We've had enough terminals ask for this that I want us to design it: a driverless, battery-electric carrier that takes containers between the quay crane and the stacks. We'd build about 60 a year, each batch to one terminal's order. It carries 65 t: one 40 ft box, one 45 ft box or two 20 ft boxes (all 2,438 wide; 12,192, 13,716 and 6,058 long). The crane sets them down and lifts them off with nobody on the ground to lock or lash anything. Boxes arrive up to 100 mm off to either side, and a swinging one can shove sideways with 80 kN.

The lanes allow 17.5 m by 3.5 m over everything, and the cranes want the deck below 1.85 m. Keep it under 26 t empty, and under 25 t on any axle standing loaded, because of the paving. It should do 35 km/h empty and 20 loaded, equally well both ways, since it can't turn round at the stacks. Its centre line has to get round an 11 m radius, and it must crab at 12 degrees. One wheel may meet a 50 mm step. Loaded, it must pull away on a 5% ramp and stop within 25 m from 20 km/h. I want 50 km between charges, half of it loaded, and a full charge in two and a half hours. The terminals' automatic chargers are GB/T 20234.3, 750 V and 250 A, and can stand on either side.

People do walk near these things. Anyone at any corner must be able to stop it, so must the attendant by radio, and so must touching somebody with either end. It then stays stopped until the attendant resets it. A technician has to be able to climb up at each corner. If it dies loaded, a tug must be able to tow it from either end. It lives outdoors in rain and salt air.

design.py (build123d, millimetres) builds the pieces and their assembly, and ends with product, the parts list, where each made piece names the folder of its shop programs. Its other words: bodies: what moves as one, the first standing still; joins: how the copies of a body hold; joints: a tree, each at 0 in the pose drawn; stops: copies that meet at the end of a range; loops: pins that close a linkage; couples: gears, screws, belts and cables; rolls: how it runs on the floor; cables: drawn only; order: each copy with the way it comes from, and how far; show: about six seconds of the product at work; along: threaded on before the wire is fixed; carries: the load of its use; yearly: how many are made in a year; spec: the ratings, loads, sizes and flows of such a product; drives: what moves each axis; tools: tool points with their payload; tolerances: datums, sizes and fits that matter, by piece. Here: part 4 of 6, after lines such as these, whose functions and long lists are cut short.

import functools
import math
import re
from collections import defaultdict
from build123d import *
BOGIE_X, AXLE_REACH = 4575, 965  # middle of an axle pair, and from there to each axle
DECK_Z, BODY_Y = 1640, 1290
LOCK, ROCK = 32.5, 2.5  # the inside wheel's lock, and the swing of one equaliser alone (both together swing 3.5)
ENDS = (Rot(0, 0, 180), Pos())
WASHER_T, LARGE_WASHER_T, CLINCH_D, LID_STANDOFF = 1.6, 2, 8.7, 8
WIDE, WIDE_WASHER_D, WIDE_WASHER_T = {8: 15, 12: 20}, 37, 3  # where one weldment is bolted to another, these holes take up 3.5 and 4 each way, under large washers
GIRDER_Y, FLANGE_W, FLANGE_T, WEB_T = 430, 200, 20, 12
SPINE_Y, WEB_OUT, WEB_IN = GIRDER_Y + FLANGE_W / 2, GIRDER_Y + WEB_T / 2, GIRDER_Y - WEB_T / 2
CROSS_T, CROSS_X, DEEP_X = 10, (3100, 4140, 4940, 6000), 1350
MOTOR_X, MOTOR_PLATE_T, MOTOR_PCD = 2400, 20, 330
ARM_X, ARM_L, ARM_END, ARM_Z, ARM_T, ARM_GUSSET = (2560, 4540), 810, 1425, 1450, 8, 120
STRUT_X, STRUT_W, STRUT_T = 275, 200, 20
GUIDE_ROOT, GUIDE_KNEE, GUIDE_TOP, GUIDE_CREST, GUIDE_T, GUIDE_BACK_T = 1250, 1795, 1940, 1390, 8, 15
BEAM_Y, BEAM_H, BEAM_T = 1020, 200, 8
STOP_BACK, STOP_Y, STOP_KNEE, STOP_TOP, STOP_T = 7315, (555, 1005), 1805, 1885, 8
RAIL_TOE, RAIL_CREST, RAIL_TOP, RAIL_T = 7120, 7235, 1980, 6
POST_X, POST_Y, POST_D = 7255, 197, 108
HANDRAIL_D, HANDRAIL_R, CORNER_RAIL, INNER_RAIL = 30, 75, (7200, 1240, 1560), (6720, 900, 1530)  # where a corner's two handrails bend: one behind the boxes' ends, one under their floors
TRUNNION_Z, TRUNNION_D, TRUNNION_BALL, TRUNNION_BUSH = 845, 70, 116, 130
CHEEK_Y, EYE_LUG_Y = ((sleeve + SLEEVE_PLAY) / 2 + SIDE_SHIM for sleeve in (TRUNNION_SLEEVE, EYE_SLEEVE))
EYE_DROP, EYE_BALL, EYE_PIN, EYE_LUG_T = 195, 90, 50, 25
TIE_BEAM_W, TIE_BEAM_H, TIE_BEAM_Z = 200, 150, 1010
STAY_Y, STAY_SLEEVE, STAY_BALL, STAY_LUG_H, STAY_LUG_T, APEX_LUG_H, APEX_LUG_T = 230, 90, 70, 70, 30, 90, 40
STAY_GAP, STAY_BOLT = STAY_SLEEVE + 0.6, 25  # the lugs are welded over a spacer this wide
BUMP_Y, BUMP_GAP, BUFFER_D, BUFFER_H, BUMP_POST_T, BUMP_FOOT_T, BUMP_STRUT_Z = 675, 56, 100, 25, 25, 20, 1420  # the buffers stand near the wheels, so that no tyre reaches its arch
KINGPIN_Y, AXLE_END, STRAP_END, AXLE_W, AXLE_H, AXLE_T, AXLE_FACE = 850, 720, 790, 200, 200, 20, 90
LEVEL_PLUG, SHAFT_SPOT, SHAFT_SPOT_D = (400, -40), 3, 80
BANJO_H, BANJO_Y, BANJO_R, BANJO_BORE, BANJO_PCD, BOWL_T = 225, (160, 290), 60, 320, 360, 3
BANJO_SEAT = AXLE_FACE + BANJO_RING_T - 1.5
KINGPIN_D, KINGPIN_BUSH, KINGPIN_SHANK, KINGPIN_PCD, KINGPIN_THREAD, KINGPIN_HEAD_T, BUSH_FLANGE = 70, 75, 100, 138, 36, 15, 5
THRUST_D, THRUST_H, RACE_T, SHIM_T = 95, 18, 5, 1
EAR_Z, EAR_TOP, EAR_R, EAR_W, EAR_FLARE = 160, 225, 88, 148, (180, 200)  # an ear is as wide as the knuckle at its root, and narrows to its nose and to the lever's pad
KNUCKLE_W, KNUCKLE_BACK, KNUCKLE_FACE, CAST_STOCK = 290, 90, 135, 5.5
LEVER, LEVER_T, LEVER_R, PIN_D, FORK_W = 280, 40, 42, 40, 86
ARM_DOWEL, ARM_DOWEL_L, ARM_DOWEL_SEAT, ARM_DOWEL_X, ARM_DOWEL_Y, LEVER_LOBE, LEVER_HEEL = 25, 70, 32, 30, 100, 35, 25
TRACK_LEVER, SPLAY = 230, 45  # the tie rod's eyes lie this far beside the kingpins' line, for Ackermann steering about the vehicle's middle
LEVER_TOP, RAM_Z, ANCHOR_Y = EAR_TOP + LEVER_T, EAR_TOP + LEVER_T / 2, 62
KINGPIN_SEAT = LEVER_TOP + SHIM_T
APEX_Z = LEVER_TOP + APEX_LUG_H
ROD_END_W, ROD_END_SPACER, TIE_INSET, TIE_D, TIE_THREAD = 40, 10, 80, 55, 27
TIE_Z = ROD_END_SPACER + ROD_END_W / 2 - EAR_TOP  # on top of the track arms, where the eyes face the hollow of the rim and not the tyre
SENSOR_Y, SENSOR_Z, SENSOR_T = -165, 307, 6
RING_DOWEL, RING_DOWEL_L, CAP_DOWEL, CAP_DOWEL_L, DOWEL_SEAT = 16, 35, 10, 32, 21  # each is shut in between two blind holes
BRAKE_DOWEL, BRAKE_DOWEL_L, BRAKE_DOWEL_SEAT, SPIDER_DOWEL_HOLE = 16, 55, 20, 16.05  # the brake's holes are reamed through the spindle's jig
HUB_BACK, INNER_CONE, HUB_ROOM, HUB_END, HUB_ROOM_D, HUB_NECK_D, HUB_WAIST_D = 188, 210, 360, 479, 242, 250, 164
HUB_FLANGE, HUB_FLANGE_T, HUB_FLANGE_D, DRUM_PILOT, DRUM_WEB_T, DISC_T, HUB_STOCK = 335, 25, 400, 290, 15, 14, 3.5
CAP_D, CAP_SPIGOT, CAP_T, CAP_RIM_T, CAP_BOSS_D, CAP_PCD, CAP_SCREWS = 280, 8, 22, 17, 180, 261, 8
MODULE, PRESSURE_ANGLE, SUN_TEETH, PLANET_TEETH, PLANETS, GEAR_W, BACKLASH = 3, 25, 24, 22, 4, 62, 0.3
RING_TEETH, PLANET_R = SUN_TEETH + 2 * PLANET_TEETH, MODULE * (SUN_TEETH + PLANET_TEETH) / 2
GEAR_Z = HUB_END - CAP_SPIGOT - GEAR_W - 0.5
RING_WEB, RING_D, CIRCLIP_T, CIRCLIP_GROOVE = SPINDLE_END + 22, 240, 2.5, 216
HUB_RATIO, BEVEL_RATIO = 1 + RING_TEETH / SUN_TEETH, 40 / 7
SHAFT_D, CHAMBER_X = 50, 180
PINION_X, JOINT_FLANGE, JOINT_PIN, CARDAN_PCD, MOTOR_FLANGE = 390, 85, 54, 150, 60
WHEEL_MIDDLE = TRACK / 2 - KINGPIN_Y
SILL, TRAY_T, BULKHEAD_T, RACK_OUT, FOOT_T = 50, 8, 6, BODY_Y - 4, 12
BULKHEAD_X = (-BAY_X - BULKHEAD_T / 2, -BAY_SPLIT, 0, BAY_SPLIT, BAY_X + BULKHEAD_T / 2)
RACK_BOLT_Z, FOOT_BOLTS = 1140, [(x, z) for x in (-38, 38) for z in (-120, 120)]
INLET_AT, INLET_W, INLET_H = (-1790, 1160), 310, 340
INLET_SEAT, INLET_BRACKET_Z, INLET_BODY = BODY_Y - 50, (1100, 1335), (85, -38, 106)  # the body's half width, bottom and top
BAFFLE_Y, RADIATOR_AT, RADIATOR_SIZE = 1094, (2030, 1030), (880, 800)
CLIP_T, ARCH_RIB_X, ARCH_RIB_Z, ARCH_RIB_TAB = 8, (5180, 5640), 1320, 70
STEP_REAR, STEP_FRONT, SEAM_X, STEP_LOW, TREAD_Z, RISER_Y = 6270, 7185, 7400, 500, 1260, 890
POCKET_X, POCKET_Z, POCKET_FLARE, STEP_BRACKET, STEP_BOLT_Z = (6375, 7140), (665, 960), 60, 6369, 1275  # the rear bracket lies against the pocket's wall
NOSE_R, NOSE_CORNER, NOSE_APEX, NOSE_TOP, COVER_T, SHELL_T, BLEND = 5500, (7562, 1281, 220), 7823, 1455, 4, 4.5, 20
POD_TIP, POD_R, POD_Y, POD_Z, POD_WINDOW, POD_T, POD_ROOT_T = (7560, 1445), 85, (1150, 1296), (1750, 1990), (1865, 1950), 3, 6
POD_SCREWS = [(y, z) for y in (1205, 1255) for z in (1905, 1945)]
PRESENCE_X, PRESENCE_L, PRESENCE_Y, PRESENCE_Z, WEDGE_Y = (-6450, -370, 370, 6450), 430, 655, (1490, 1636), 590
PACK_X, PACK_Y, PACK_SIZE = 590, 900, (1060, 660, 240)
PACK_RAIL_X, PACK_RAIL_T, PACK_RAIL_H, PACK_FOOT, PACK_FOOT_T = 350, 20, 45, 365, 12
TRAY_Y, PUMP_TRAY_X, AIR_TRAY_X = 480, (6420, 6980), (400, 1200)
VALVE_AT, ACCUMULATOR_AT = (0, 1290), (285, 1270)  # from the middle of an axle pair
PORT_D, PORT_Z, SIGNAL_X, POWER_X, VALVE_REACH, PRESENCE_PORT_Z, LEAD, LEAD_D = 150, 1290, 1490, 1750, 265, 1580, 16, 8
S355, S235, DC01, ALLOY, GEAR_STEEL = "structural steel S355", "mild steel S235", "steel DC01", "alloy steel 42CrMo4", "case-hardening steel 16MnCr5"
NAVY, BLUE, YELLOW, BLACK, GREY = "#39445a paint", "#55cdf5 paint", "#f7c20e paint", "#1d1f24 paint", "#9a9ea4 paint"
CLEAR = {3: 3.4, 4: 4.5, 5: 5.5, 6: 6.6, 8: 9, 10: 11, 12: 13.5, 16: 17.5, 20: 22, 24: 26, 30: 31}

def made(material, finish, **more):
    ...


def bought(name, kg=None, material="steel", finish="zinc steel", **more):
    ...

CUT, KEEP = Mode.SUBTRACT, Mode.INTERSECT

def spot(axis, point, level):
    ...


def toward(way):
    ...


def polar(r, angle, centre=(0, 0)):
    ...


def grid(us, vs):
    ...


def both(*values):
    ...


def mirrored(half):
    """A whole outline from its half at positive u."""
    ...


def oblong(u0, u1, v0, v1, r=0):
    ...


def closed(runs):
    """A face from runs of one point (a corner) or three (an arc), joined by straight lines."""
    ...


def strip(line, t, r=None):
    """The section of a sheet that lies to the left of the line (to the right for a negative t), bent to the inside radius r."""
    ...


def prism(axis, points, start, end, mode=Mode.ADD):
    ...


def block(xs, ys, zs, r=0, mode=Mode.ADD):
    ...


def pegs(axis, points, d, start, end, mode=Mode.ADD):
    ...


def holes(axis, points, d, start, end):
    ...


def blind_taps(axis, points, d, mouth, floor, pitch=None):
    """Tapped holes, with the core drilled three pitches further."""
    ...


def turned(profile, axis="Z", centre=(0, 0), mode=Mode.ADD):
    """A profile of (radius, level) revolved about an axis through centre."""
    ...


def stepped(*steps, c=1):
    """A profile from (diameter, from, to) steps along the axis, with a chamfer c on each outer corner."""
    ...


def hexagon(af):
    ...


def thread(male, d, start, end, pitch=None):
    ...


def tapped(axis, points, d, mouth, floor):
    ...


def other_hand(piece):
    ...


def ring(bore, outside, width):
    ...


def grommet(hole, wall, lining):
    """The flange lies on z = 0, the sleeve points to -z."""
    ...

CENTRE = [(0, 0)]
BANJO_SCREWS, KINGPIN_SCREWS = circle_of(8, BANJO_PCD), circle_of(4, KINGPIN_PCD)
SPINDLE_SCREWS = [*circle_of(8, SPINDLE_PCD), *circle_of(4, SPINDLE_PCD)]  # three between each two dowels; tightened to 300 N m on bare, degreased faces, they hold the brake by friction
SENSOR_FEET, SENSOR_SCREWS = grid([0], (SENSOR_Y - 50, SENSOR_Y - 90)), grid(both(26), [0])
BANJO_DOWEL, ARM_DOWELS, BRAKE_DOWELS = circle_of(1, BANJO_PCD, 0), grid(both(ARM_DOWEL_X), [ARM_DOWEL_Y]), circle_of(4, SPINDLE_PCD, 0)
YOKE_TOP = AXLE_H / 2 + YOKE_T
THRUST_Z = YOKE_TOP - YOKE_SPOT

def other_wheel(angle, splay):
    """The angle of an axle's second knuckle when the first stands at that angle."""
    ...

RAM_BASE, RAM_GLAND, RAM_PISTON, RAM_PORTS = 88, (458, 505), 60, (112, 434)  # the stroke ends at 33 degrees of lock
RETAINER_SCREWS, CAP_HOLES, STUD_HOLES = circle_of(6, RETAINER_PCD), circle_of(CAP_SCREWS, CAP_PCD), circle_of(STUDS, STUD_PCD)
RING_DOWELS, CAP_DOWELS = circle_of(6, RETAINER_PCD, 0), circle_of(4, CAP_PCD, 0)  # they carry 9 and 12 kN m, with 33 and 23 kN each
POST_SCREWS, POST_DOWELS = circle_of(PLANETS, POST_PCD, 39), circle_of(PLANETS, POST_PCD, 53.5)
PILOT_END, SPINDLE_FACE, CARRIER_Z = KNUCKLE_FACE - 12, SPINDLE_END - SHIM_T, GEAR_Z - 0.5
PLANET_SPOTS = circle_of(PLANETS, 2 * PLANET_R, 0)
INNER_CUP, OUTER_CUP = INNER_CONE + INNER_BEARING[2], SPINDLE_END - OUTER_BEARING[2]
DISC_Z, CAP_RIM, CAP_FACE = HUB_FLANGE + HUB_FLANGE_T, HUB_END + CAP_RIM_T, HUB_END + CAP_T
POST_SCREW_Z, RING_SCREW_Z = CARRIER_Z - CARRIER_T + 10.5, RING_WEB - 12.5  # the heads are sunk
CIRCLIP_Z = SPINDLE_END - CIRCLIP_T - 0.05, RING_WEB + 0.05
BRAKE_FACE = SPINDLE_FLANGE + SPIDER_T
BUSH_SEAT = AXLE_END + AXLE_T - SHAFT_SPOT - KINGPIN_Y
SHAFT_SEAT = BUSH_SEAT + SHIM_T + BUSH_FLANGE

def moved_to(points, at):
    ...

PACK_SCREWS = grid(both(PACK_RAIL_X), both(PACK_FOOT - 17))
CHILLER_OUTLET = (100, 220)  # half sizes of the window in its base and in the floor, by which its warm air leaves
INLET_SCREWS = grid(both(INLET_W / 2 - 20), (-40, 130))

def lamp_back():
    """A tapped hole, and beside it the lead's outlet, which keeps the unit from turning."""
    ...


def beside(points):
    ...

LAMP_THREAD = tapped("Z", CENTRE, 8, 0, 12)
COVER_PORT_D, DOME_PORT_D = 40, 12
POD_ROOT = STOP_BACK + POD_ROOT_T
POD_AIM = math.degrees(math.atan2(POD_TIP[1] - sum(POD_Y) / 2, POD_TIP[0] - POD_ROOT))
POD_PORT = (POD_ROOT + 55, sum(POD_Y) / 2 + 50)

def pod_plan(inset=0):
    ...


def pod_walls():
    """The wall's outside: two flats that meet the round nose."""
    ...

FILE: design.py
@made(S235, BLACK)
def make_pod_wall():
    ends, normals = pod_walls()
    inner = [polar(-POD_T, normals[k], end) for k, end in zip((0, 2), ends)]
    with BuildPart() as wall:
        prism("Z", closed([[ends[0]], [polar(POD_R, a, POD_TIP) for a in normals], [ends[1]], [inner[1]], [polar(POD_R - POD_T, a, POD_TIP) for a in reversed(normals)], [inner[0]]]), POD_Z[0] + 4, POD_Z[1] - 4)
        sills = [polar(30, normals[k] + s * 90, polar(POD_R, normals[k], POD_TIP)) for k, s in ((0, -1), (2, 1))]
        prism("Z", [polar(-20, normals[0], sills[0]), polar(60, normals[0], sills[0]), polar(200, POD_AIM - 35, POD_TIP), polar(200, POD_AIM + 35, POD_TIP), polar(60, normals[2], sills[1]), polar(-20, normals[2], sills[1])], *POD_WINDOW, CUT)
    return wall.part


@made(S235, BLACK)
def make_left_pod_wall():
    return other_hand(make_pod_wall())


POD_PILLARS = [polar(110, normal + s * 90, polar(POD_R - POD_T - 8, normal, POD_TIP)) for normal, s in zip(pod_walls()[1][::2], (-1, 1))]


@made(S235, BLACK)
def make_pod_pillar():
    height = POD_Z[1] - POD_Z[0] - 8
    with BuildPart() as pillar:
        pegs("Z", CENTRE, 16, 0, height)
        blind_taps("Z", CENTRE, 6, 0, 15)
        blind_taps("Z", CENTRE, 6, height, height - 15)
    return pillar.part


@made(S235, BLACK)
def make_pod_root():
    with BuildPart() as root:
        block((STOP_BACK, POD_ROOT), POD_Y, POD_Z)
        holes("X", POD_SCREWS, CLEAR[6], STOP_BACK, POD_ROOT)
    return root.part


@made(S235, BLACK)
def make_left_pod_root():
    return other_hand(make_pod_root())


@made(S235, BLACK)
def make_pod_lid():
    with BuildPart() as lid:
        prism("Z", pod_plan(-4), -2, 2)
        holes("Z", [POD_TIP], CLEAR[8], -2, 2)
        holes("Z", beside([POD_TIP]), LEAD_D, -2, 2)
        holes("Z", POD_PILLARS, CLEAR[6], -2, 2)
    return lid.part


@made(S235, BLACK)
def make_pod_floor():
    with BuildPart() as floor:
        prism("Z", pod_plan(), -2, 2)
        holes("Z", [POD_TIP], CLEAR[8], -2, 2)
        holes("Z", beside([POD_TIP]), LEAD_D, -2, 2)
        holes("Z", POD_PILLARS, CLEAR[6], -2, 2)
        holes("Z", [POD_PORT], 25, -2, 2)
    return floor.part


@made(S235, BLACK)
def make_pod_shelf():
    with BuildPart() as shelf:
        pegs("Z", CENTRE, 2 * (POD_R - POD_T) - 0.4, -4, 0)
        holes("Z", CENTRE, CLEAR[8], -4, 0)
        holes("Z", beside(CENTRE), LEAD_D, -4, 0)
    return shelf.part


@bought("keyed panel plug M25 x 1.5, 24 poles, IP67", 0.09, "PA6-GF30", "black plastic", threads=[thread(True, 25, (0, 0, 0), (0, 0, -10), 1.5)])
def make_pod_plug():
    with BuildPart() as plug:
        turned(stepped((25, -10, 0), (30, 0, 30)))
        prism("Z", hexagon(32), 0, 6)
    return plug.part


@bought("360 degree lidar, 32 lines, Ethernet, 24 V 10 W", 0.8, "aluminium A380", "#14161c plastic", threads=LAMP_THREAD)
def make_corner_lidar():
    with BuildPart() as lidar:
        turned(stepped((104, 0, 16), (98, 16, 62), (104, 62, 76), c=2))
        lamp_back()
    return lidar.part


@bought("dome camera, looks down along the side, 12 V 3 W", 0.3, "PC", "#2a2d36 plastic", threads=LAMP_THREAD)
def make_dome_camera():
    with BuildPart() as camera:
        turned([(0, 0), (55, 0), (55, 16), (44, 20), (40, 58, 32), (0, 60)])
        lamp_back()
    return camera.part


@bought("GNSS smart antenna, 190 mm, with its RTK receiver built in, Ethernet, 24 V 4 W", 0.9, "ASA", "white plastic", threads=LAMP_THREAD)
def make_satellite_antenna():
    with BuildPart() as antenna:
        turned([(0, 0), (38, 0), (38, 8), (16, 12), (16, 70), (60, 84), (95, 90), (95, 100, 5), (50, 116, 80), (0, 118)])
        lamp_back()
    return antenna.part


ROOF_LIDAR = "long-range dome lidar, Ethernet, 24 V 18 W"


@bought(ROOF_LIDAR, 0.9, "aluminium A380", GREY, threads=LAMP_THREAD)
def make_roof_lidar():
    with BuildPart() as lidar:
        turned([(0, 0), (80, 0), (80, 22, 6), (62, 30), (62, 58), (0, 58)])
        lamp_back()
    return lidar.part


@bought(ROOF_LIDAR, 0.1, "PC", "#1a1d28 plastic")
def make_roof_lidar_dome():
    with BuildPart() as dome:
        turned([(0, 58), (48, 58), (40, 118, 36), (0, 120)])
    return dome.part


# ---------------------------------------------------------------- container sensors
PRESENCE_SCREWS = grid(both(110), [WEDGE_Y])


@made(S235, NAVY)
def make_sensor_hood():
    low, high = PRESENCE_Z
    with BuildPart() as hood:
        prism("X", strip([(SPINE_Y, high), (PRESENCE_Y, high), (PRESENCE_Y, low)], -4), *both(PRESENCE_L / 2))
        block(both(80), (WEDGE_Y - 22, WEDGE_Y + 22), (low, high), mode=CUT)
        holes("Z", PRESENCE_SCREWS, CLEAR[6], low, high)
        holes("Y", [(0, high - 50)], 25, WEDGE_Y + 30, PRESENCE_Y)  # for setting the switch
    return hood.part


@made(S235, NAVY)
def make_sensor_cheek():
    low, high = PRESENCE_Z
    with BuildPart() as cheek:
        prism("X", [(SPINE_Y, low), (PRESENCE_Y, low), (PRESENCE_Y, high, 10), (SPINE_Y, high)], -3, 3)
    return cheek.part


@bought("container presence switch with sprung wedge, 24 V, IP67", 2.4, finish=BLACK, threads=tapped("Z", grid(both(110), [0]), 6, 0, -14))
def make_presence_switch():
    with BuildPart() as switch:
        block(both(130), both(35), (-90, 0), 8)
        prism("Y", [(-75, 0), (75, 0), (0, 85, 12)], -18, 18)
        holes("Z", grid(both(110), [0]), 6, -14, 0)
    return switch.part

# ---------------------------------------------------------------- bought power and control units
INVERTER_AT, POWER_AT, CHILLER_AT = (2030, 745), (-1820, 900), (-2370, 900)
UNIT_FEET = grid(both(250), both(100))  # radiator and inverter
BOX_FEET, SIDE_FEET = grid(both(290), both(200)), grid(both(90), both(290))  # distribution unit or cabinet; chiller or 24 V battery
LUG_T, POWER_SIZE, INVERTER_SIZE, IO_SIZE, VALVE_HALF = 8, (520, 480, 300), (440, 300, 200), (260, 180, 70), 80
FLOOR_TAPS = [*moved_to(UNIT_FEET, RADIATOR_AT), *moved_to(UNIT_FEET, INVERTER_AT), *moved_to(BOX_FEET, POWER_AT), *moved_to(SIDE_FEET, CHILLER_AT)]
VALVE_FEET, ACCUMULATOR_FEET = grid(both(118), both(60)), grid(both(105), [0])
IO_AT, RECEIVER_AT, IO_SCREWS = (0, 950), (0, 700), grid(both(150), [0])
BATTERY_H, FUSES_AT, FUSES_H, FUSES_FEET = 240, (0, 120), 60, grid(both(100), [0])
WEB_UNITS = [(name, (x + u, z), feet) for x in both(BOGIE_X) for name, (u, z), feet in (("Valve block", VALVE_AT, VALVE_FEET), ("Accumulator", ACCUMULATOR_AT, ACCUMULATOR_FEET))]  # each axle has both
WEB_TAPS = [*(p for x in BULKHEAD_X for p in moved_to(FOOT_BOLTS, (x, RACK_BOLT_Z))),
            *(p for x in both(STEP_BRACKET, STEP_FRONT + BULKHEAD_T / 2) for p in moved_to(FOOT_BOLTS, (x, STEP_BOLT_Z))),
            *(p for x in both(*ARCH_RIB_X) for p in moved_to(FOOT_BOLTS, (x, ARCH_RIB_Z))),
            *(p for _, at, feet in WEB_UNITS for p in moved_to(feet, at))]


def lugs(points, size, t=LUG_T):
    """A unit's feet: a plate under it, out to the screws."""
    us, vs = [p[0] for p in points], [p[1] for p in points]
    block((min(us) - 18, max(us) + 18), (min(vs) - 18, max(vs) + 18), (0, t), 10)
    holes("Z", points, CLEAR[size], 0, t)


def cast_box(length, width, height, ribs):
    """A die-cast electronics case: ribs at its foot, and a lid screwed to four corner bosses."""
    block(both(length / 2 - 3), both(width / 2 - 3), (0, height), 15)
    for low, high in ((0, height - 8), (height - 6, height)):
        block(both(length / 2), both(width / 2), (low, high), 18)
    pegs("Z", grid(both(length / 2 - 8), both(width / 2 - 8)), 22, 0, height)
    for k in range(ribs):
        x = length * ((k + 1) / (ribs + 1) - 0.5)
        block((x - 4, x + 4), both(width / 2 + 8), (0, height / 4))


PACK_POSTS = grid(both(40), [120])


@bought("LFP battery pack 77 V 456 Ah 35 kWh, liquid-cooled, IP67, insulated for 1000 V, with management board, 1000 V fuse and thermistors", 225, "aluminium 6063-T6", "#5d626b paint")
def make_battery_pack():  # the post at +y is plus
    length, width, height = PACK_SIZE
    cheek = mirrored([(width / 2 - 50, PACK_RAIL_T / 2 + 1), (width / 2 - 20, PACK_RAIL_T / 2 + 6), (width / 2 - 20, 25)])
    with BuildPart() as pack:
        block(both(length / 2), both(width / 2 - 10), (0, height), 25)
        chamfer(pack.edges().group_by(Axis.Z)[-1], 14)
        block(both(length / 2 + 2), both(width / 2), (60, 72), 25)
        for y in both(110, 220):
            block(both(length / 2 - 80), (y - 25, y + 25), (height - 6, height), 20, CUT)
        pegs("X", PACK_POSTS, 42, length / 2, length / 2 + 35)
        for x in both(PACK_RAIL_X):  # skids, whose cheeks run beside the rails
            block((x - 25, x + 25), both(PACK_FOOT), (0, PACK_FOOT_T), 5)
            for s in (1, -1):
                prism("Z", [(x + s * v, u) for u, v in cheek], -8, 0)
        holes("Z", PACK_SCREWS, CLEAR[12], 0, PACK_FOOT_T)
    return pack.part


@bought("high-voltage distribution unit 450 to 750 V 800 A, IP6K9K, liquid-cooled: 1000 V contactors, fuses and service disconnect, insulation monitor, charge controller, two 15 kW auxiliary inverters, a 24 V 250 A converter with fused outlets, and safety contactors for the four pump motors", 52, "aluminium A380", "aluminium")
def make_distribution_unit():
    with BuildPart() as unit:
        cast_box(*POWER_SIZE, 5)
        block((-60, 60), (120, 200), (300, 345), 12)  # service disconnect
        lugs(BOX_FEET, 8)
    return unit.part


@bought("traction inverter 450 to 750 V, 250 A rated, 450 A peak, IP6K9K, with resolver input and two-channel safe torque off, liquid-cooled", 21, "aluminium A380", "aluminium")
def make_inverter():
    with BuildPart() as unit:
        cast_box(*INVERTER_SIZE, 4)
        pegs("X", grid(both(40), [140]), 40, -250, 0)
        lugs(UNIT_FEET, 8)
    return unit.part


@bought("cooling module 18 kW: radiator, two guarded fans 24 V 300 W and coolant pump", 34, "aluminium 3003-H14", BLACK)
def make_radiator():
    with BuildPart() as unit:
        block(both(RADIATOR_SIZE[0] / 2), (10, 70), (8, RADIATOR_SIZE[1]), 2)
        for k in range(18):
            block(both(400), (64, 70), (50 + 40 * k, 70 + 40 * k), mode=CUT)
        for x in both(210):
            turned([(0, -70), (60, -70), (60, -50), (175, -50), (175, -70), (195, -70), (195, 10), (0, 10)], "Y", (x, 520))
        lugs(UNIT_FEET, 8)
    return unit.part


@bought("battery chiller 450 to 750 V 5 kW with pump, IP67, condenser air in at the front and out through the base, 0.35 m3/s", 52, "steel DC01", GREY)
def make_chiller():
    with BuildPart() as unit:
        block(both(170), both(260), (0, 620), 14)
        turned([(0, 260), (140, 260), (140, 285), (125, 285), (125, 270), (0, 270)], "Y", (0, 380))
        lugs(SIDE_FEET, 8)
        block(*(both(half) for half in CHILLER_OUTLET), (0, 20), 12, CUT)
    return unit.part


@bought("sealed 24 V 100 Ah back-up battery in its carrier, with isolator and 200 A fuse", 62, "PP", "black plastic", threads=tapped("Z", moved_to(FUSES_FEET, FUSES_AT), 6, BATTERY_H, BATTERY_H - 14))
def make_backup_battery():
    with BuildPart() as unit:
        block(both(135), both(255), (0, BATTERY_H - 25), 10)
        block(both(140), both(260), (BATTERY_H - 25, BATTERY_H), 12)
        pegs("Z", grid(both(70), [-200]), 22, BATTERY_H, BATTERY_H + 22)
        holes("Z", moved_to(FUSES_FEET, FUSES_AT), 6, BATTERY_H - 14, BATTERY_H)
        lugs(SIDE_FEET, 8)
    return unit.part


@bought("sealed fuse box 24 V with blade fuses of 15, 25 and 7.5 A, IP67", 0.5, "PA6-GF30 V0", "black plastic")
def make_fuse_box():
    with BuildPart() as unit:
        block(both(75), both(55), (0, FUSES_H - 12), 10)
        block(both(78), both(58), (FUSES_H - 12, FUSES_H), 12)
        lugs(FUSES_FEET, 6, 6)
    return unit.part


INLET = "automatic DC charging inlet GB/T 20234.3, 750 V 250 A, with motorised flap"


INLET_FACE = BODY_Y + 8 - INLET_SEAT


@bought(INLET, 3.8, "PA6-GF30 V0", "#3a4252 plastic")
def make_charging_inlet():
    half, bottom, top = INLET_BODY
    with BuildPart() as inlet:
        block(both(INLET_W / 2), both(INLET_H / 2), (0, INLET_FACE), 14)
        block(both(half), (bottom, top), (-90, 0), 20)
        holes("Z", INLET_SCREWS, CLEAR[6], 0, 8)
        holes("Z", INLET_SCREWS, 16, 8, INLET_FACE)
    return inlet.part


@bought(INLET, 0.4, "PA6-GF30 V0", "#aeb4bc plastic")
def make_inlet_flap():
    with BuildPart() as flap:
        prism("Z", oblong(-88, 88, -112, 112, 80), INLET_FACE, INLET_FACE + 14)
        chamfer(flap.edges().group_by(Axis.Z)[-1], 8)
    return flap.part


@bought("steering valve block: proportional valve 24 V, port reliefs 180 and 125 bar, charging valve, pressure sensors, a shut-off valve that locks both cylinders without current, brake modulator, a release valve that vents the spring brakes without current, and a shuttle valve for towing air", 18, finish="blackened steel")
def make_valve_block():
    with BuildPart() as valve:
        block(both(VALVE_HALF), both(85), (0, 110), 4)
        for v in both(45):
            block(both(45), (v - 23, v + 23), (110, 156), 4)
            pegs("X", [(v, 133)], 40, -100, 100)
        lugs(VALVE_FEET, 12, 12)
    return valve.part


@bought("diaphragm accumulator 3.5 L, 120 bar, with its clamp", 13, finish=BLACK)
def make_accumulator():
    with BuildPart() as vessel:
        turned([(0, -135), (18, -135), (18, -112), (55, -98), (80, -55), (80, 55), (55, 98), (14, 112), (14, 128), (0, 128)], "Y", (0, 104))
        block(both(45), both(20), (0, 50))
        lugs(ACCUMULATOR_FEET, 12, 12)
    return vessel.part


PUMP_AT, TANK_AT, TRAY_FEET = (6700, 160), (6700, -170), grid(both(300), both(90))
PUMP_FILTER, TANK_FILTER, TANK_FILLER, DRYER = (-175, 0), (150, 0), (-150, 0), (135, -80)  # all hang through their trays, and are served from below


@bought("steering pump set: 15 kW motor for 353 V AC, 1.5 kW emergency motor for 24 V DC, variable piston pump 180 bar, pressure filter", 96, "cast iron", "#2f4a6b paint")
def make_pump_set():
    with BuildPart() as pump:
        turned(stepped((110, -270, -240), (170, -240, -110), (130, -110, -50), (250, -50, -30), (225, -30, 230), (240, 230, 270), c=3), "X", (0, 145))
        block((-20, 220), both(70), (0, 60))
        block((40, 180), both(60), (240, 300), 10)
        pegs("Z", [PUMP_FILTER], 70, -130, 100)
        lugs(TRAY_FEET, 8)
    return pump.part


@bought("hydraulic tank 40 L with breather, level switch, spin-on return filter and filling coupling, filled", 58, finish=BLACK)
def make_oil_tank():
    with BuildPart() as tank:
        block(both(265), both(130), (0, 310), 30)
        pegs("Z", CENTRE, 50, 310, 350)  # breather
        pegs("Z", [TANK_FILTER], 80, -130, 0)
        pegs("Z", [TANK_FILLER], 32, -60, 0)
        lugs(TRAY_FEET, 8)
    return tank.part


AIR_TANKS, COMPRESSOR_AT = grid((-800, 800), both(160)), (0, 0)
COMPRESSOR_FEET = grid(both(190), both(220))


@bought("air reservoir 40 L, 12.5 bar, EN 286-2, with feet and drain valve", 15, finish=BLACK)
def make_air_tank():
    with BuildPart() as tank:
        turned([(0, -370), (90, -353), (128, -325), (138, -285), (138, 285), (128, 325), (90, 353), (0, 370)], "X", (0, 175))
        for x in both(230):
            block((x - 20, x + 20), both(60), (0, 70))
        pegs("Z", CENTRE, 24, -40, 45)  # drain valve
        lugs(TRAY_FEET, 8)
    return tank.part


@bought("oil-free air compressor 450 to 750 V 4 kW, 10 bar, IP67, with dryer and four-circuit valve", 68, "aluminium A356", "aluminium")
def make_compressor():
    with BuildPart() as unit:
        turned(stepped((220, -240, 40), (180, 40, 180), (240, 180, 230), c=4), "Y", (-20, 150))
        block((-120, 80), both(160), (0, 70))
        for k in range(6):
            block((-85, 45), (55, 165), (250 + 18 * k, 260 + 18 * k), 12)
        pegs("Z", [(-20, 110)], 80, 200, 350)
        pegs("Z", [DRYER], 90, -150, 330)
        lugs(COMPRESSOR_FEET, 8)
    return unit.part


def tray(xs, taps, ports):
    with BuildPart() as plate:
        block((min(xs) - 60, max(xs) + 60), both(SPINE_Y - 10), (-8, 0), 20)
        holes("Z", grid(xs, both(TRAY_Y)), WIDE[12], -8, 0)
        holes("Z", taps, 8, -8, 0)
        holes("Z", ports, 110, -8, 0)
    return plate.part


@made(S355, BLACK)
def make_pump_tray():
    return tray(PUMP_TRAY_X, [*moved_to(TRAY_FEET, PUMP_AT), *moved_to(TRAY_FEET, TANK_AT)], moved_to([PUMP_FILTER], PUMP_AT) + moved_to([TANK_FILTER, TANK_FILLER], TANK_AT))


@made(S355, BLACK)
def make_air_tray():
    return tray(both(*AIR_TRAY_X), [*(p for at in AIR_TANKS for p in moved_to(TRAY_FEET, at)), *COMPRESSOR_FEET], [*AIR_TANKS, DRYER])


@bought("nose I/O unit: CAN lamp drivers, Ethernet switch and camera hub, 24 V 15 A, IP67", 2.1, "aluminium A380", "aluminium")
def make_io_unit():
    with BuildPart() as unit:
        cast_box(*IO_SIZE, 5)
        lugs(IO_SCREWS, 8)
    return unit.part


@bought("radio stop receiver, PL d, with two aerial sockets, two force-guided NC contacts, a reset contact, and terminals for two buttons and a safety edge, 24 V 8 W, IP67", 1.6, "aluminium A380", YELLOW)
def make_stop_receiver():
    with BuildPart() as unit:
        cast_box(*IO_SIZE, 0)
        lugs(IO_SCREWS, 8)
    return unit.part


@bought("edge grommet for a 150 hole in 12 plate", 0.04, "rubber EPDM", "black rubber")
def make_port_grommet():
    return grommet(PORT_D, WEB_T, 3)


@bought("membrane grommet for a 110 hole, IP54", 0.04, "rubber EPDM", "black rubber")
def make_cabinet_grommet():  # drawn without the membrane that its cables pierce
    return grommet(CABINET_PORT_D, CABINET_T, 2)


@bought("cable grommet for a 40 hole, cable 22", 0.01, "rubber EPDM", "black rubber")
def make_cover_grommet():
    return grommet(COVER_PORT_D, COVER_T, 8.5)


@bought("cable grommet for a 12 hole, cable 6", 0.001, "rubber EPDM", "black rubber")
def make_lead_grommet():
    return grommet(DOME_PORT_D, COVER_T, 2.75)


# ---------------------------------------------------------------- control cabinet and its board
CABINET_W, CABINET_D, CABINET_H, CABINET_T = 520, 470, 620, 3
BACK = -CABINET_D / 2 + CABINET_T
COMPUTER_AT, CONTROLLER_AT, BOARD_AT, CASE_FEET = (0, 480), (0, 280), (0, 118), grid(both(190), [0])
BOARD_SIZE, BOARD_T, BOARD_HOLES, STANDOFF = (220, 130), 1.6, grid((-104, 0, 104), both(59)), 10
LID_SCREWS = grid(both(CABINET_W / 2 - 30), (25, CABINET_H - 25))
CABINET_PORT, CABINET_PORT_D = (120, 480), 110
LID_Y, GASKET_W, GASKET_T = CABINET_D / 2 - CABINET_T + LID_STANDOFF, 13, 7  # the lid stops on its standoffs, with the foam squeezed from 7 to 5
FAN_AT, FAN_HOLE, FAN_FLANGE_T, FAN_DEPTH, FAN_SCREWS = (0, 240), 124, 13, 55, grid(both(68), both(68))


@made(DC01, GREY)
def make_cabinet_wrap():
    front, back = CABINET_D / 2, -CABINET_D / 2
    with BuildPart() as wrap:
        prism("X", strip([(front, 45), (front, 0), (back, 0), (back, CABINET_H), (front, CABINET_H), (front, CABINET_H - 45)], -CABINET_T), *both(CABINET_W / 2))
        holes("Y", LID_SCREWS, CLINCH_D, front - CABINET_T, front)
        holes("Y", [*moved_to(CASE_FEET, COMPUTER_AT), *moved_to(CASE_FEET, CONTROLLER_AT)], CLINCH_D, back, BACK)
        holes("Y", moved_to(BOARD_HOLES, BOARD_AT), 3, back, BACK)
    return wrap.part


@made(DC01, GREY)
def make_cabinet_side():
    with BuildPart() as side:
        prism("Y", strip([(CABINET_W / 2 + 58, 0), (CABINET_W / 2, 0), (CABINET_W / 2, CABINET_H)], -CABINET_T), *both(CABINET_D / 2))
        holes("Z", [p for p in BOX_FEET if p[0] > 0], CLEAR[8], 0, CABINET_T)
        holes("X", grid(both(CABINET_PORT[0]), CABINET_PORT[1:]), CABINET_PORT_D, CABINET_W / 2, CABINET_W / 2 + CABINET_T)
        prism("X", moved_to(oblong(*both(FAN_HOLE / 2), *both(FAN_HOLE / 2)), FAN_AT), CABINET_W / 2, CABINET_W / 2 + CABINET_T, CUT)
        holes("X", moved_to(FAN_SCREWS, FAN_AT), 3, CABINET_W / 2, CABINET_W / 2 + CABINET_T)
    return side.part


@made(DC01, GREY)
def make_cabinet_lid():
    with BuildPart() as lid:
        prism("Y", oblong(*both(CABINET_W / 2 + 10), 6, CABINET_H - 6, 6), LID_Y, LID_Y + 2)
        holes("Y", LID_SCREWS, CLEAR[6], 0, CABINET_D)
    return lid.part


@bought("self-adhesive closed-cell foam strip 13 x 7, EPDM", 0.04, "foam", "black foam")
def make_lid_gasket():
    half = CABINET_W / 2 + (CABINET_T + GASKET_W) / 2
    with BuildPart() as gasket:
        for inset, mode in ((0, Mode.ADD), (GASKET_W, CUT)):
            prism("Y", oblong(*both(half - inset), 32 + inset, CABINET_H - 32 - inset), LID_Y - GASKET_T, LID_Y, mode)
    return gasket.part


def filter_unit(depth):
    """A louvred flange with a filter mat, and the body that stands in the cut-out."""
    with BuildPart() as unit:
        block(both(75), both(75), (0, FAN_FLANGE_T), 4)
        block(both(FAN_HOLE / 2 - 1), both(FAN_HOLE / 2 - 1), (-depth, 0))
        for k in range(7):
            block(both(54), (16 * k - 53, 16 * k - 43), (-depth, FAN_FLANGE_T), mode=CUT)
        holes("Z", FAN_SCREWS, CLEAR[3], 0, FAN_FLANGE_T)
    return unit.part


@bought("filter fan 24 V 6 W, 55 m3/h, IP54, for a 124 cut-out", 0.5, "ABS V0", "light grey plastic")
def make_cabinet_fan():  # holds the cabinet's 300 W to 12 K over the air outside
    return filter_unit(FAN_DEPTH)


@bought("outlet filter, IP54, for a 124 cut-out", 0.15, "ABS V0", "light grey plastic")
def make_cabinet_filter():
    return filter_unit(16)


@bought("driving computer with inertial unit, 24 V 250 W", 7.5, "aluminium 6063-T6", BLACK)
def make_driving_computer():
    with BuildPart() as unit:
        block(both(165), both(100), (0, 110), 8)
        for k in range(13):
            for s in (1, -1):
                block((-150 + 24 * k, -138 + 24 * k), (s * 25, s * 100), (80, 110), mode=CUT)
        lugs(CASE_FEET, 6, 6)
    return unit.part


@bought("vehicle controller with eight-channel CAN gateway, valve drivers and two-channel watchdog relay, 24 V 20 A", 2.2, "aluminium A380", "aluminium")
def make_vehicle_controller():
    with BuildPart() as unit:
        cast_box(330, 160, 60, 6)
        lugs(CASE_FEET, 6, 6)
    return unit.part


@made("FR4", "green")
def make_stop_board():
    with BuildPart() as board:
        block(both(BOARD_SIZE[0] / 2), both(BOARD_SIZE[1] / 2), (0, BOARD_T), 3)
        holes("Z", BOARD_HOLES, 3.2, 0, BOARD_T)
    return board.part


@bought("nylon spacer 3.2 x 7 x 10", 0.001, "PA6", "white plastic")
def make_board_spacer():
    return ring(3.2, 7, STANDOFF)

# ---------------------------------------------------------------- where the copies go, and in which order
PLACES, BODIES, JOINS, ORDER = defaultdict(list), defaultdict(list, frame=[]), [], []
JOINTS, LOOPS, COUPLES, STOPS, DRIVES, WHEELS, CABLES = [], [], [], [], [], [], []


def facing(way, point=(0, 0), level=0):
    """A place whose z axis points that way."""
    turn = {"+X": (0, 90, 0), "-X": (0, -90, 0), "+Y": (-90, 0, 0), "-Y": (90, 0, 0), "+Z": (0, 0, 0), "-Z": (180, 0, 0)}[way]
    if way[1] == "X":
        return Pos(spot(way, point, level)) * Rot(*turn) * Rot(0, 0, 90)
    return Pos(spot(way, point, level)) * Rot(*turn)


class Station:
    """A part of the vehicle with coordinates of its own: it enters copies, their body, their joins and their step of assembly."""

    def __init__(self, place=Pos(), body="frame", steps=ORDER, name=None):
        self.place, self.body, self.steps, self.name = place, body, steps, name

    def at(self, place=Pos(), body=None):
        return Station(self.place * place, body or self.body, self.steps)

    def aside(self, place=Pos(), body=None):
        """A group that is built on the bench."""
        return Station(self.place * place, body or self.body, [])

    def point(self, *p):
        return [round(v, 4) for v in (self.place * Pos(*p)).position]

    def way(self, way):
        return [round(v, 6) + 0 for v in (self.place * Pos(toward(way))).position - self.place.position]

    def copy(self, name, place=Pos(), body=None):
        PLACES[name].append(self.place * place)
        BODIES[body or self.body].append(f"{name}-{len(PLACES[name])}")
        return BODIES[body or self.body][-1]

    def step(self, copies, way, travel, **joins):
        if isinstance(way, list):
            how = {"path": [[round(v * far, 4) for v in self.way(w)] for w, far in way]}
        else:
            how = {"from": self.way(way), "travel": travel} if self.steps and way else {}
        self.steps.append({"put": list(copies), **how})
        for kind, others in joins.items():
            JOINS.extend([copy, other, kind] for copy in copies for other in ([others] if isinstance(others, str) else others))

    def put(self, name, places=Pos(), way="+Z", travel=300, body=None, **joins):
        copies = [self.copy(name, place, body) for place in (places if isinstance(places, list) else [places])]
        self.step(copies, way, travel, **joins)
        return copies if isinstance(places, list) else copies[0]

    def screws(self, name, way, points, level, body=None, lift=0, then=None, **joins):
        """lift and then are the way out for screws deep inside."""
        length = re.search(r"x(\d+)$", name)
        lift = lift or (int(length[1]) + 10 if length else 110)
        return self.put(name, [facing(way, p, level) for p in points], [(way, lift), *then] if then else way, lift, body, **joins)

    def bring(self, group, name, way, travel=300):
        name = f"{name} {sum(g.startswith(name) for g in GROUPS) + 1}"
        GROUPS.append(name)
        self.steps.append({"group": name, "steps": group.steps})
        self.step([f"@{name}"], way, travel)

    def run(self, *points, lane=None, body=None):
        """Corners of a cable's way; the 21 lanes of a loom lie apart whichever way it turns."""
        shift = Vector() if lane is None else LANES[lane]
        return [(body or self.body, Vector(self.point(*(Vector(p) + shift)))) for p in points]

    def joint(self, name, on, moves, at, axis, kind="hinge", **more):
        JOINTS.append({"name": name, "type": kind, "on": on, "moves": moves, "at": self.point(*at), "axis": self.way(axis) if isinstance(axis, str) else axis, **more})

    def loop(self, first, second, at, axis, **more):
        LOOPS.append({"between": [first, second], "at": self.point(*at), "axis": self.way(axis), **more})


LANES = [Vector(i - 1.5, j - 1.5, (i + j) % 4 - 1.5) * 20 for j in range(4) for i in range(4)] + [Vector(v) * 20 for v in ((0, 0, 0), (1, 1, 1), (-1, -1, -1), (1, -1, 0), (-1, 1, 0))]
GROUPS, HUBS, AXLES = [], [], []
VEHICLE, SIDEWAYS, UPRIGHT, ORIGIN = Station(), [0, 1, 0], [0, 0, 1], (0, 0, 0)


def weld(*pairs):
    JOINS.extend([a, b, "weld"] for a, b in pairs)

def build_girder(side):
    girder = side.aside()
    web = girder.put("Girder web")
    top = girder.put("Top flange", weld=web)
    bottom = girder.put("Bottom flange", way="-Z", travel=500, weld=web)
    for x in [s * x for x in ARM_X for s in (-1, 1)]:
        arm = girder.at(Pos(x, 0, 0))
        channel = arm.put("Arm channel", way="+Y", weld=web)
        plate = arm.put("Arm top", weld=[top, channel])
        guide = arm.aside()
        back = guide.put("Guide back")
        caps = guide.put("Guide cap", [Pos(x, 0, 0) for x in both((ARM_L - GUIDE_T) / 2)], "-Y", weld=back)
        hood = guide.put("Guide hood", weld=[back, *caps])
        arm.bring(guide, "guide", "+Y")
        weld((back, channel), (hood, plate))
    cheeks = {}
    for x in both(BOGIE_X):
        for way, s in (("-Y", -1), ("+Y", 1)):
            cheeks[x, s] = girder.put("Hanger cheek", Pos(x, GIRDER_Y, TRUNNION_Z) * upright(way) * Pos(0, 0, CHEEK_Y), "-Z", weld=bottom)
        for axle in (x + reach for reach in both(AXLE_REACH)):
            girder.put("Bump foot", Pos(axle, BUMP_Y, 0), "-Z", weld=girder.put("Bump post", Pos(axle, 0, 0), "+Y", weld=[web, bottom]))
    return girder, web, top, bottom, cheeks


def upright(way):
    """A plate's place with its z axis across the vehicle and its y axis up."""
    return Rot(0, 0, 0 if way == "-Y" else 180) * Rot(90, 0, 0)


def build_frame():
    (first, *near), (second, *far) = (build_girder(VEHICLE.at(turn)) for turn in ENDS)
    webs, tops, bottoms, cheeks = zip(near, far)
    VEHICLE.bring(first, "girder", None)
    plates = []
    for k, turn in enumerate(ENDS):
        end = VEHICLE.at(turn)
        way = "-Y" if k == 0 else "+Y"
        plates += end.put("Cross member", [Pos(x, 0, 0) for x in CROSS_X], way, 900, weld=webs[0])
        plates += [end.put("Deep cross member", Pos(DEEP_X, 0, 0), way, 900, weld=webs[0]), end.put("Motor plate", Pos(MOTOR_X, 0, 0), way, 900, weld=webs[0])]
        plates += end.put("Arm strut", [Pos(x + u, 0, ARM_Z + ARM_T / 2) for x in ARM_X for u in both(STRUT_X)], way, 900, weld=webs[0])
        plates += end.put("Arm strut", [Pos(BOGIE_X + u, 0, BUMP_STRUT_Z) for u in both(AXLE_REACH)], way, 900, weld=webs[0])
    VEHICLE.bring(second, "girder", "+Y", 900)
    weld(*((plate, webs[1]) for plate in plates))
    VEHICLE.put("Deck plate", weld=tops)
    for k, turn in enumerate(ENDS):
        end = VEHICLE.at(turn)
        tie = end.aside(Pos(BOGIE_X, 0, TIE_BEAM_Z))
        beam = tie.put("Tie beam")
        for s, way in ((1, "+X"), (-1, "-X")):
            tie.put("Stay lug", [Pos(s * (TIE_BEAM_W / 2 + STAY_LUG_H), y + v, 0) * Rot(0, s * 90, 0) for y in both(STAY_Y) for v in both((STAY_GAP + STAY_LUG_T) / 2)], way, weld=beam)
        end.bring(tie, "tie", "-Z", 500)
        weld((beam, cheeks[k][BOGIE_X, -1]), (beam, cheeks[1 - k][-BOGIE_X, -1]))
        build_end_stop(end, webs, tops)
    return webs, tops, bottoms


def build_end_stop(end, webs, tops):
    stop = end.aside()
    beam = stop.put("End beam")
    sides = ((1, "+Y"), (-1, "-Y"))
    ends = [stop.put("End beam cap", Pos(0, s * (BEAM_Y + BEAM_T / 2), 0), way, weld=beam) for s, way in sides]
    standing = stop.put("Stop post", [Pos(POST_X, y, 0) for y in both(POST_Y)], weld=beam)
    backs = []
    for s in (1, -1):
        backs.append(stop.put("Stop back", Pos(0, s * sum(STOP_Y) / 2, 0), weld=beam))
        caps = stop.put("Stop cap", [Pos(0, s * y, 0) for y in (STOP_Y[0] + STOP_T / 2, STOP_Y[1] - STOP_T / 2)], weld=[beam, backs[-1]])
        standing.append(stop.put("Stop hood", Pos(0, s * sum(STOP_Y) / 2, 0), weld=[beam, *caps]))
    rail = stop.aside()
    base = rail.put("Rail base")
    hood = rail.put("Rail hood", weld=base)
    for s, way in ((1, "+Y"), (-1, "-Y")):
        rail.put("Rail cap", Pos(0, s * (BODY_Y + RAIL_T / 2), 0), way, weld=hood)
    stop.bring(rail, "rail", "+Z")
    weld(*((base, piece) for piece in standing))
    for place, back in zip((Pos(), Pos(2 * STOP_BACK - STOP_T, 0, 0) * Rot(0, 0, 180)), backs):
        stop.put("Stop gusset", place, "+X", weld=[back, base])
    for (s, way), cap in zip(sides, ends):
        stop.put("Corner handrail", Pos(CORNER_RAIL[0], 0, 0) * Rot(0, 0, 90 - 90 * s), way, weld=[cap, base])
    end.bring(stop, "end stop", "+X", 500)
    weld(*((beam, piece) for piece in (*webs, *tops)))
    for s, way in sides:
        end.put("Inner handrail", Pos(INNER_RAIL[0], 0, INNER_RAIL[2]) * Rot(90 - 90 * s, 0, 0) * Rot(0, 90, 0), way, 500, weld=[beam, webs[end.point(0, s, 0)[1] > 0]])


CYLINDERS = {1: "Power", -1: "Centring"}


def press_pivot(axle, at, eye, fixed, moving):
    """A spherical bush in an eye; a cylinder's fork clamps its ball."""
    bush = axle.copy("Pivot bush", Pos(*at, RAM_Z), fixed)
    axle.step([bush, axle.copy("Pivot ball", Pos(*at, RAM_Z), moving)], "+Z", 60)
    JOINS.append([bush, eye, "press"])


def steering_range(driven):
    """The first knuckle's range: at one end its own wheel is the inside one, at the other its fellow."""
    inside, splay = (LOCK, -SPLAY) if driven else (-LOCK, SPLAY)
    return sorted((inside, round(-other_wheel(inside, splay), 1)))


def build_wheel_end(axle, side, tag, driven):
    """Knuckle, kingpins, brake and hub on one side (1 or -1) of an axle; the levers point the same way on both sides."""
    knuckle, wheel, stub = f"knuckle {tag}", f"wheel {tag}", f"stub shaft {tag}"
    corner = axle.at(Rot(0, 0, 90 - 90 * side) * Pos(0, KINGPIN_Y, 0), knuckle)
    line = corner.at(facing("+Y"))
    if driven:
        line.put("Shaft shim", Pos(0, 0, BUSH_SEAT), travel=400, body=axle.body)
        line.put("Shaft bush", Pos(0, 0, BUSH_SEAT + SHIM_T), travel=400, body=axle.body, press=axle.ends[side])
        line.step([line.copy("Inner shaft", body=f"inner shaft {tag}"), line.copy("Shaft cross", body=f"cross {tag}"), line.copy("Stub shaft", body=stub)], "+Z", 900)
    casting = corner.put("Knuckle", way="+Y", travel=600)
    line.screws("Brake dowel", "+Z", BRAKE_DOWELS, KNUCKLE_FACE - BRAKE_DOWEL_SEAT, lift=70, press=casting)
    for s, way in ((1, "+Z"), (-1, "-Z")):
        ear, arm = corner.at(facing(way)), Pos(0, 0, s * RAM_Z) * Rot(0, 90 - 90 * s * side, 0)
        ear.step([ear.copy("Thrust washer", Pos(0, 0, THRUST_Z), axle.body), ear.copy("Thrust race", Pos(0, 0, THRUST_Z + THRUST_H - RACE_T))], "+Z", 200)
        dowels = corner.screws("Arm dowel", way, ARM_DOWELS, s * (EAR_TOP - ARM_DOWEL_SEAT), lift=80, press=casting)
        if s > 0:
            steering_arm = corner.put("Steering arm", arm, way, press=dowels)
        else:
            corner.put("Inner track arm" if driven else "Track arm", arm, way, press=dowels)
        ear.put("Kingpin shim", Pos(0, 0, LEVER_TOP))
        axle.pins[side, s] = ear.put("Kingpin", Pos(0, 0, KINGPIN_SEAT))
        ear.screws("Bolt M20x85", "+Z", KINGPIN_SCREWS, KINGPIN_SEAT + KINGPIN_HEAD_T)
    press_pivot(axle, (LEVER, side * KINGPIN_Y), steering_arm, knuckle, f"{CYLINDERS[side].lower()} rod {tag[0]}")
    spindle = line.aside()
    shaft = spindle.put("Spindle")
    if driven:
        spindle.put("Shaft shim", facing("-Z", level=PILOT_END), "-Z")
        spindle.put("Shaft bush", facing("-Z", level=PILOT_END - SHIM_T), "-Z", press=shaft)
        spindle.screws("Ring dowel", "+Z", RING_DOWELS, SPINDLE_FACE - DOWEL_SEAT, lift=50, press=shaft)
    line.bring(spindle, "spindle", "+Z", 400)
    line.put("Brake", travel=400)
    line.screws("Bolt M16x70", "+Z", SPINDLE_SCREWS, BRAKE_FACE)
    line.put("Brake chamber", Pos(CHAMBER_X, 0, 0), "-Z", 130)

    bench = line.aside(body=wheel)
    hub = bench.put("Hub")
    for size, place, way in (("Inner", facing("-Z", level=INNER_CUP), "-Z"), ("Outer", Pos(0, 0, OUTER_CUP), "+Z")):
        cup = bench.copy(f"{size} cup", place)
        bench.step([cup, bench.copy(f"{size} cone", place, knuckle)], way, 200)
        JOINS.append([cup, hub, "press"])
    bench.put("Hub seal", Pos(0, 0, HUB_BACK + 2), "-Z", press=hub)
    if driven:
        bench.screws("Cap dowel", "+Z", CAP_DOWELS, HUB_END - DOWEL_SEAT, lift=50, press=hub)
    bench.put("Brake drum", way="-Z")
    bench.screws("Wheel stud", "-Z", STUD_HOLES, HUB_FLANGE - DRUM_WEB_T, press=hub)
    line.bring(bench, "hub", "+Z", 400)
    line.put("Bearing shim", Pos(0, 0, SPINDLE_FACE))
    if driven:
        annulus = line.aside()
        fixed = annulus.put("Ring gear")
        annulus.put("Ring circlip", Pos(0, 0, CIRCLIP_Z[1]), "-Z", 60)
        annulus.put("Ring carrier", way="-Z", travel=60)
        annulus.put("Ring circlip", Pos(0, 0, CIRCLIP_Z[0]), "-Z", 60)
        line.bring(annulus, "ring", "+Z")
        line.screws("Screw M12x30", "+Z", RETAINER_SCREWS, RING_SCREW_Z, lift=150)
    else:
        line.put("Bearing retainer")
        line.screws("Screw M12x40", "+Z", RETAINER_SCREWS, RING_WEB)

    cover = line.aside(body=wheel)
    cap = cover.put("Planet carrier" if driven else "Hub cap")
    cover.put("Cap seal", Pos(0, 0, HUB_END - CAP_SPIGOT + 4.5), "-Z")
    cover.screws("Oil plug", "+Z", CENTRE, CAP_FACE)
    corner.joint(f"steer {tag[0]}" if side == 1 else f"follow {tag[0]}", axle.body, knuckle, ORIGIN, UPRIGHT, **({"range": steering_range(driven)} if side == 1 else {}))
    line.joint(wheel, knuckle, wheel, (0, 0, WHEEL_MIDDLE), SIDEWAYS)
    if driven:
        sun = line.put("Sun gear", Pos(0, 0, GEAR_Z), body=stub)
        line.screws("End screw", "+Z", CENTRE, GEAR_Z + GEAR_W, stub)
        for k, (x, y) in enumerate(PLANET_SPOTS):
            name = f"planet {tag}{k + 1}"
            axis = cover.at(Pos(x, y, GEAR_Z))
            axis.put("Planet pin", way="-Z", press=cap)
            gear = axis.put("Planet gear", Rot(0, 0, (1 + SUN_TEETH / PLANET_TEETH) * 360 * k / PLANETS), "-Z", body=name)
            axis.put("Planet bearing", way="-Z")
            axis.joint(name, wheel, name, (0, 0, GEAR_W / 2), SIDEWAYS)
            COUPLES.append({"follows": name, "drive": wheel, "ratio": -RING_TEETH / PLANET_TEETH, "between": [gear, fixed], "planet": True})
        cover.screws("Cap dowel", "-Z", POST_DOWELS, CARRIER_Z + DOWEL_SEAT, lift=50, press=cap)
        cover.put("Carrier plate", way="-Z")
        cover.screws("Screw M10x30", "-Z", POST_SCREWS, POST_SCREW_Z)
        line.joint(stub, knuckle, stub, (0, 0, KNUCKLE_FACE), SIDEWAYS)
        pair = {"follows": stub, "drive": wheel, "ratio": HUB_RATIO, "between": [sun, gear]} if side == 1 else {"follows": wheel, "drive": stub, "ratio": 1 / HUB_RATIO, "between": [gear, sun]}
        COUPLES.append({**pair, "planet": True})
        line.joint(f"cross {tag}", stub, f"cross {tag}", ORIGIN, "+X")
        line.joint(f"inner shaft {tag}", axle.body, f"inner shaft {tag}", (0, 0, SHAFT_SEAT - 15), SIDEWAYS)
        for y in both(JOINT_PIN):
            line.loop(f"cross {tag}", f"inner shaft {tag}", (0, y, 0), "+Y")
    line.bring(cover, "cap", "+Z")
    line.screws("Screw M10x30", "+Z", CAP_HOLES, CAP_RIM, wheel)
    HUBS.append((line.place, wheel))


def build_axle(axle, number, driven):
    """An axle on the bench; its +x side looks toward the trunnion."""
    tag = {side: f"{number}{'A' if axle.point(0, side, 0)[1] < 0 else 'B'}" for side in (1, -1)}
    lower = axle.put("Axle strap", Rot(180, 0, 0))
    sides = axle.put("Drive axle side" if driven else "Free axle side", [Pos(), Rot(0, 0, 180)], weld=lower)
    upper = axle.put("Axle strap", weld=sides)
    rings = [axle.put("Banjo ring", turn, way, weld=side) for turn, way, side in zip((Pos(), Rot(0, 0, 180)), ("+X", "-X"), sides) if driven]
    anchor = axle.put("Anchor plate", Pos(0, 0, BANJO_H), weld=upper)
    axle.put("Apex lug", [Pos(0, y, APEX_Z) for y in both((STAY_GAP + APEX_LUG_T) / 2)], weld=anchor)
    axle.ends, axle.pins, yokes = {}, {}, {}
    for side in (1, -1):
        half = axle.at(Rot(0, 0, 90 - 90 * side))
        axle.ends[side] = half.put("Axle end plate", facing("+Y", level=AXLE_END + AXLE_T), "+Y", weld=[upper, lower, *sides])
        for way in ("-Y", "+Y"):
            half.put("Spring lug", Pos(0, GIRDER_Y, -EYE_DROP) * upright(way) * Pos(0, 0, EYE_LUG_Y), "-Z", weld=lower)
        for strap, turn in ((upper, Pos()), (lower, Rot(0, 180, 0))):
            eye = half.at(Pos(0, KINGPIN_Y, 0) * turn)
            yokes[side, strap] = eye, eye.put("Kingpin yoke", Pos(0, 0, AXLE_H / 2), weld=strap)
    for eye, yoke in yokes.values():
        eye.put("Kingpin bush", Pos(0, 0, THRUST_Z - 1), press=yoke)
    for side, kind in CYLINDERS.items():
        press_pivot(axle, (LEVER, side * ANCHOR_Y), anchor, axle.body, f"{kind.lower()} barrel {number}")
    if driven:
        axle.at(Rot(0, 0, 180)).screws("Cap dowel", "+X", BANJO_DOWEL, BANJO_SEAT - DOWEL_SEAT, lift=50, press=rings[1])
        gears = [axle.copy("Differential carrier"), axle.copy("Crown wheel", body=f"inner shaft {tag[1]}"), axle.copy("Side gear", body=f"inner shaft {tag[-1]}"), axle.copy("Bevel pinion", body=f"pinion {number}")]
        axle.step(gears, "-X", 400)
        axle.screws("Bolt M16x40", "-X", BANJO_SCREWS, -BANJO_SEAT - 20)
        axle.put("Axle bowl", facing("+X", level=BANJO_SEAT), "+X")
        axle.screws("Bolt M16x25", "+X", BANJO_SCREWS, BANJO_SEAT + BOWL_T)  # bowl and carrier are bedded in liquid gasket
        axle.screws("Oil plug", "-Z", CENTRE, -BANJO_H, lift=30)
        for turn in (Pos(), Rot(0, 0, 180)):
            axle.at(turn).screws("Oil plug", "+X", [LEVEL_PLUG], AXLE_FACE, lift=30)
        axle.joint(f"pinion {number}", axle.body, f"pinion {number}", (-PINION_X + 100, 0, 0), "+X")
        COUPLES.append({"follows": f"pinion {number}", "drive": f"inner shaft {tag[1]}", "ratio": BEVEL_RATIO, "between": [gears[3], gears[1]], "unit": True})
        COUPLES.append({"follows": f"inner shaft {tag[-1]}", "drive": f"inner shaft {tag[1]}", "ratio": 1, "between": [gears[2], gears[1]], "unit": True})  # running straight; in a turn the differential lets the sides differ
    for side in (1, -1):
        build_wheel_end(axle, side, tag[side], driven)

    link, reach = axle.aside(Pos(-TRACK_LEVER, 0, TIE_Z), f"tie rod {number}"), KINGPIN_Y + (-SPLAY if driven else SPLAY)
    link.put("Short tie rod" if driven else "Tie rod")
    for side in (1, -1):
        end = link.at(Rot(0, 0, 90 - 90 * side) * Pos(0, reach, 0))
        end.put("Jam nut", facing("+Y", level=-TIE_INSET), "+Y")
        end.step([end.copy("Rod end"), end.copy("Rod end ball", body=f"knuckle {tag[side]}")], "+Y", 100)
        axle.put("Rod end spacer", Pos(-TRACK_LEVER, side * reach, -EAR_TOP), "-X", body=f"knuckle {tag[side]}")
    axle.bring(link, "tie rod", "-X")
    axle.joint(link.body, f"knuckle {tag[1]}", link.body, (-TRACK_LEVER, reach, TIE_Z), UPRIGHT)
    axle.loop(link.body, f"knuckle {tag[-1]}", (-TRACK_LEVER, -reach, TIE_Z), "+Z")
    for side, kind in CYLINDERS.items():
        knuckle, barrel, rod = f"knuckle {tag[side]}", f"{kind.lower()} barrel {number}", f"{kind.lower()} rod {number}"
        axle.screws("Fitted bolt", "-Z", [(-TRACK_LEVER, side * reach)], -LEVER_TOP, knuckle, 120)
        axle.screws("Flange nut", "+Z", [(-TRACK_LEVER, side * reach)], TIE_Z + ROD_END_W / 2, knuckle, 40)
        turn = Rot(90 - 90 * side, 0, 0)
        ram = [axle.copy(f"{kind} barrel", Pos(LEVER, side * ANCHOR_Y, RAM_Z) * turn, barrel), axle.copy(f"{kind} rod", Pos(LEVER, side * KINGPIN_Y, RAM_Z) * turn, rod)]
        axle.step(ram, "+X", 300)
        for y, body in ((ANCHOR_Y, barrel), (KINGPIN_Y, rod)):
            axle.screws("Fitted bolt", "+Z", [(LEVER, side * y)], RAM_Z + FORK_W / 2, body)
            axle.put("Flange nut", facing("-Z", (LEVER, side * y), RAM_Z - FORK_W / 2), "-Z", 60, body)
        axle.joint(barrel, axle.body, barrel, (LEVER, side * ANCHOR_Y, RAM_Z), UPRIGHT)
        axle.joint(rod, barrel, rod, (LEVER, side * (ANCHOR_Y + RAM_GLAND[1]), RAM_Z), "+Y" if side == 1 else "-Y", "slide")
        axle.loop(rod, knuckle, (LEVER, side * KINGPIN_Y, RAM_Z), "+Z")
        if side == 1:  # 97 kN (pulling at 180 bar, pushing at 125) on a lever of 280, at full lock; the centring cylinder is vented and the axle's brakes are off while it steers
            DRIVES.append({"joint": f"steer {number}", "by": ram, "rated": 22000, "peak": 22500, "speed": 12})
    AXLES.append((axle, number, tag))
    return {side: yokes[side, upper][1] for side in (1, -1)}, tag


def fit_angle_sensor(seat, knuckle, kingpin):
    """Under the first knuckle's lower kingpin."""
    under = seat.at(Pos(0, KINGPIN_Y, 0) * Rot(0, 180, 0))
    under.put("Angle magnet", Pos(0, 0, KINGPIN_SEAT + KINGPIN_HEAD_T), body=knuckle, glue=kingpin)
    under.put("Angle bracket")
    under.screws("Bolt M8x16", "+Z", SENSOR_FEET, YOKE_TOP + SENSOR_T)
    under.put("Angle sensor", Pos(0, 0, SENSOR_Z + SENSOR_T))
    under.screws("Screw M6x12", "+Z", SENSOR_SCREWS, SENSOR_Z + SENSOR_T + 6)


def bolt_eye(station, name, at, y, lug, head, nut, *then):
    """A fitted bolt through a pair of lugs at y, and through the V-stay's sleeve between them."""
    reach = toward(head).Y * (STAY_GAP / 2 + lug)
    station.screws(name, head, [at], y + reach, lift=2 * abs(reach) + 45)
    station.put("Flange nut", facing(nut, at, y - reach), [(nut, 29.8), *then] if then else nut, 36)
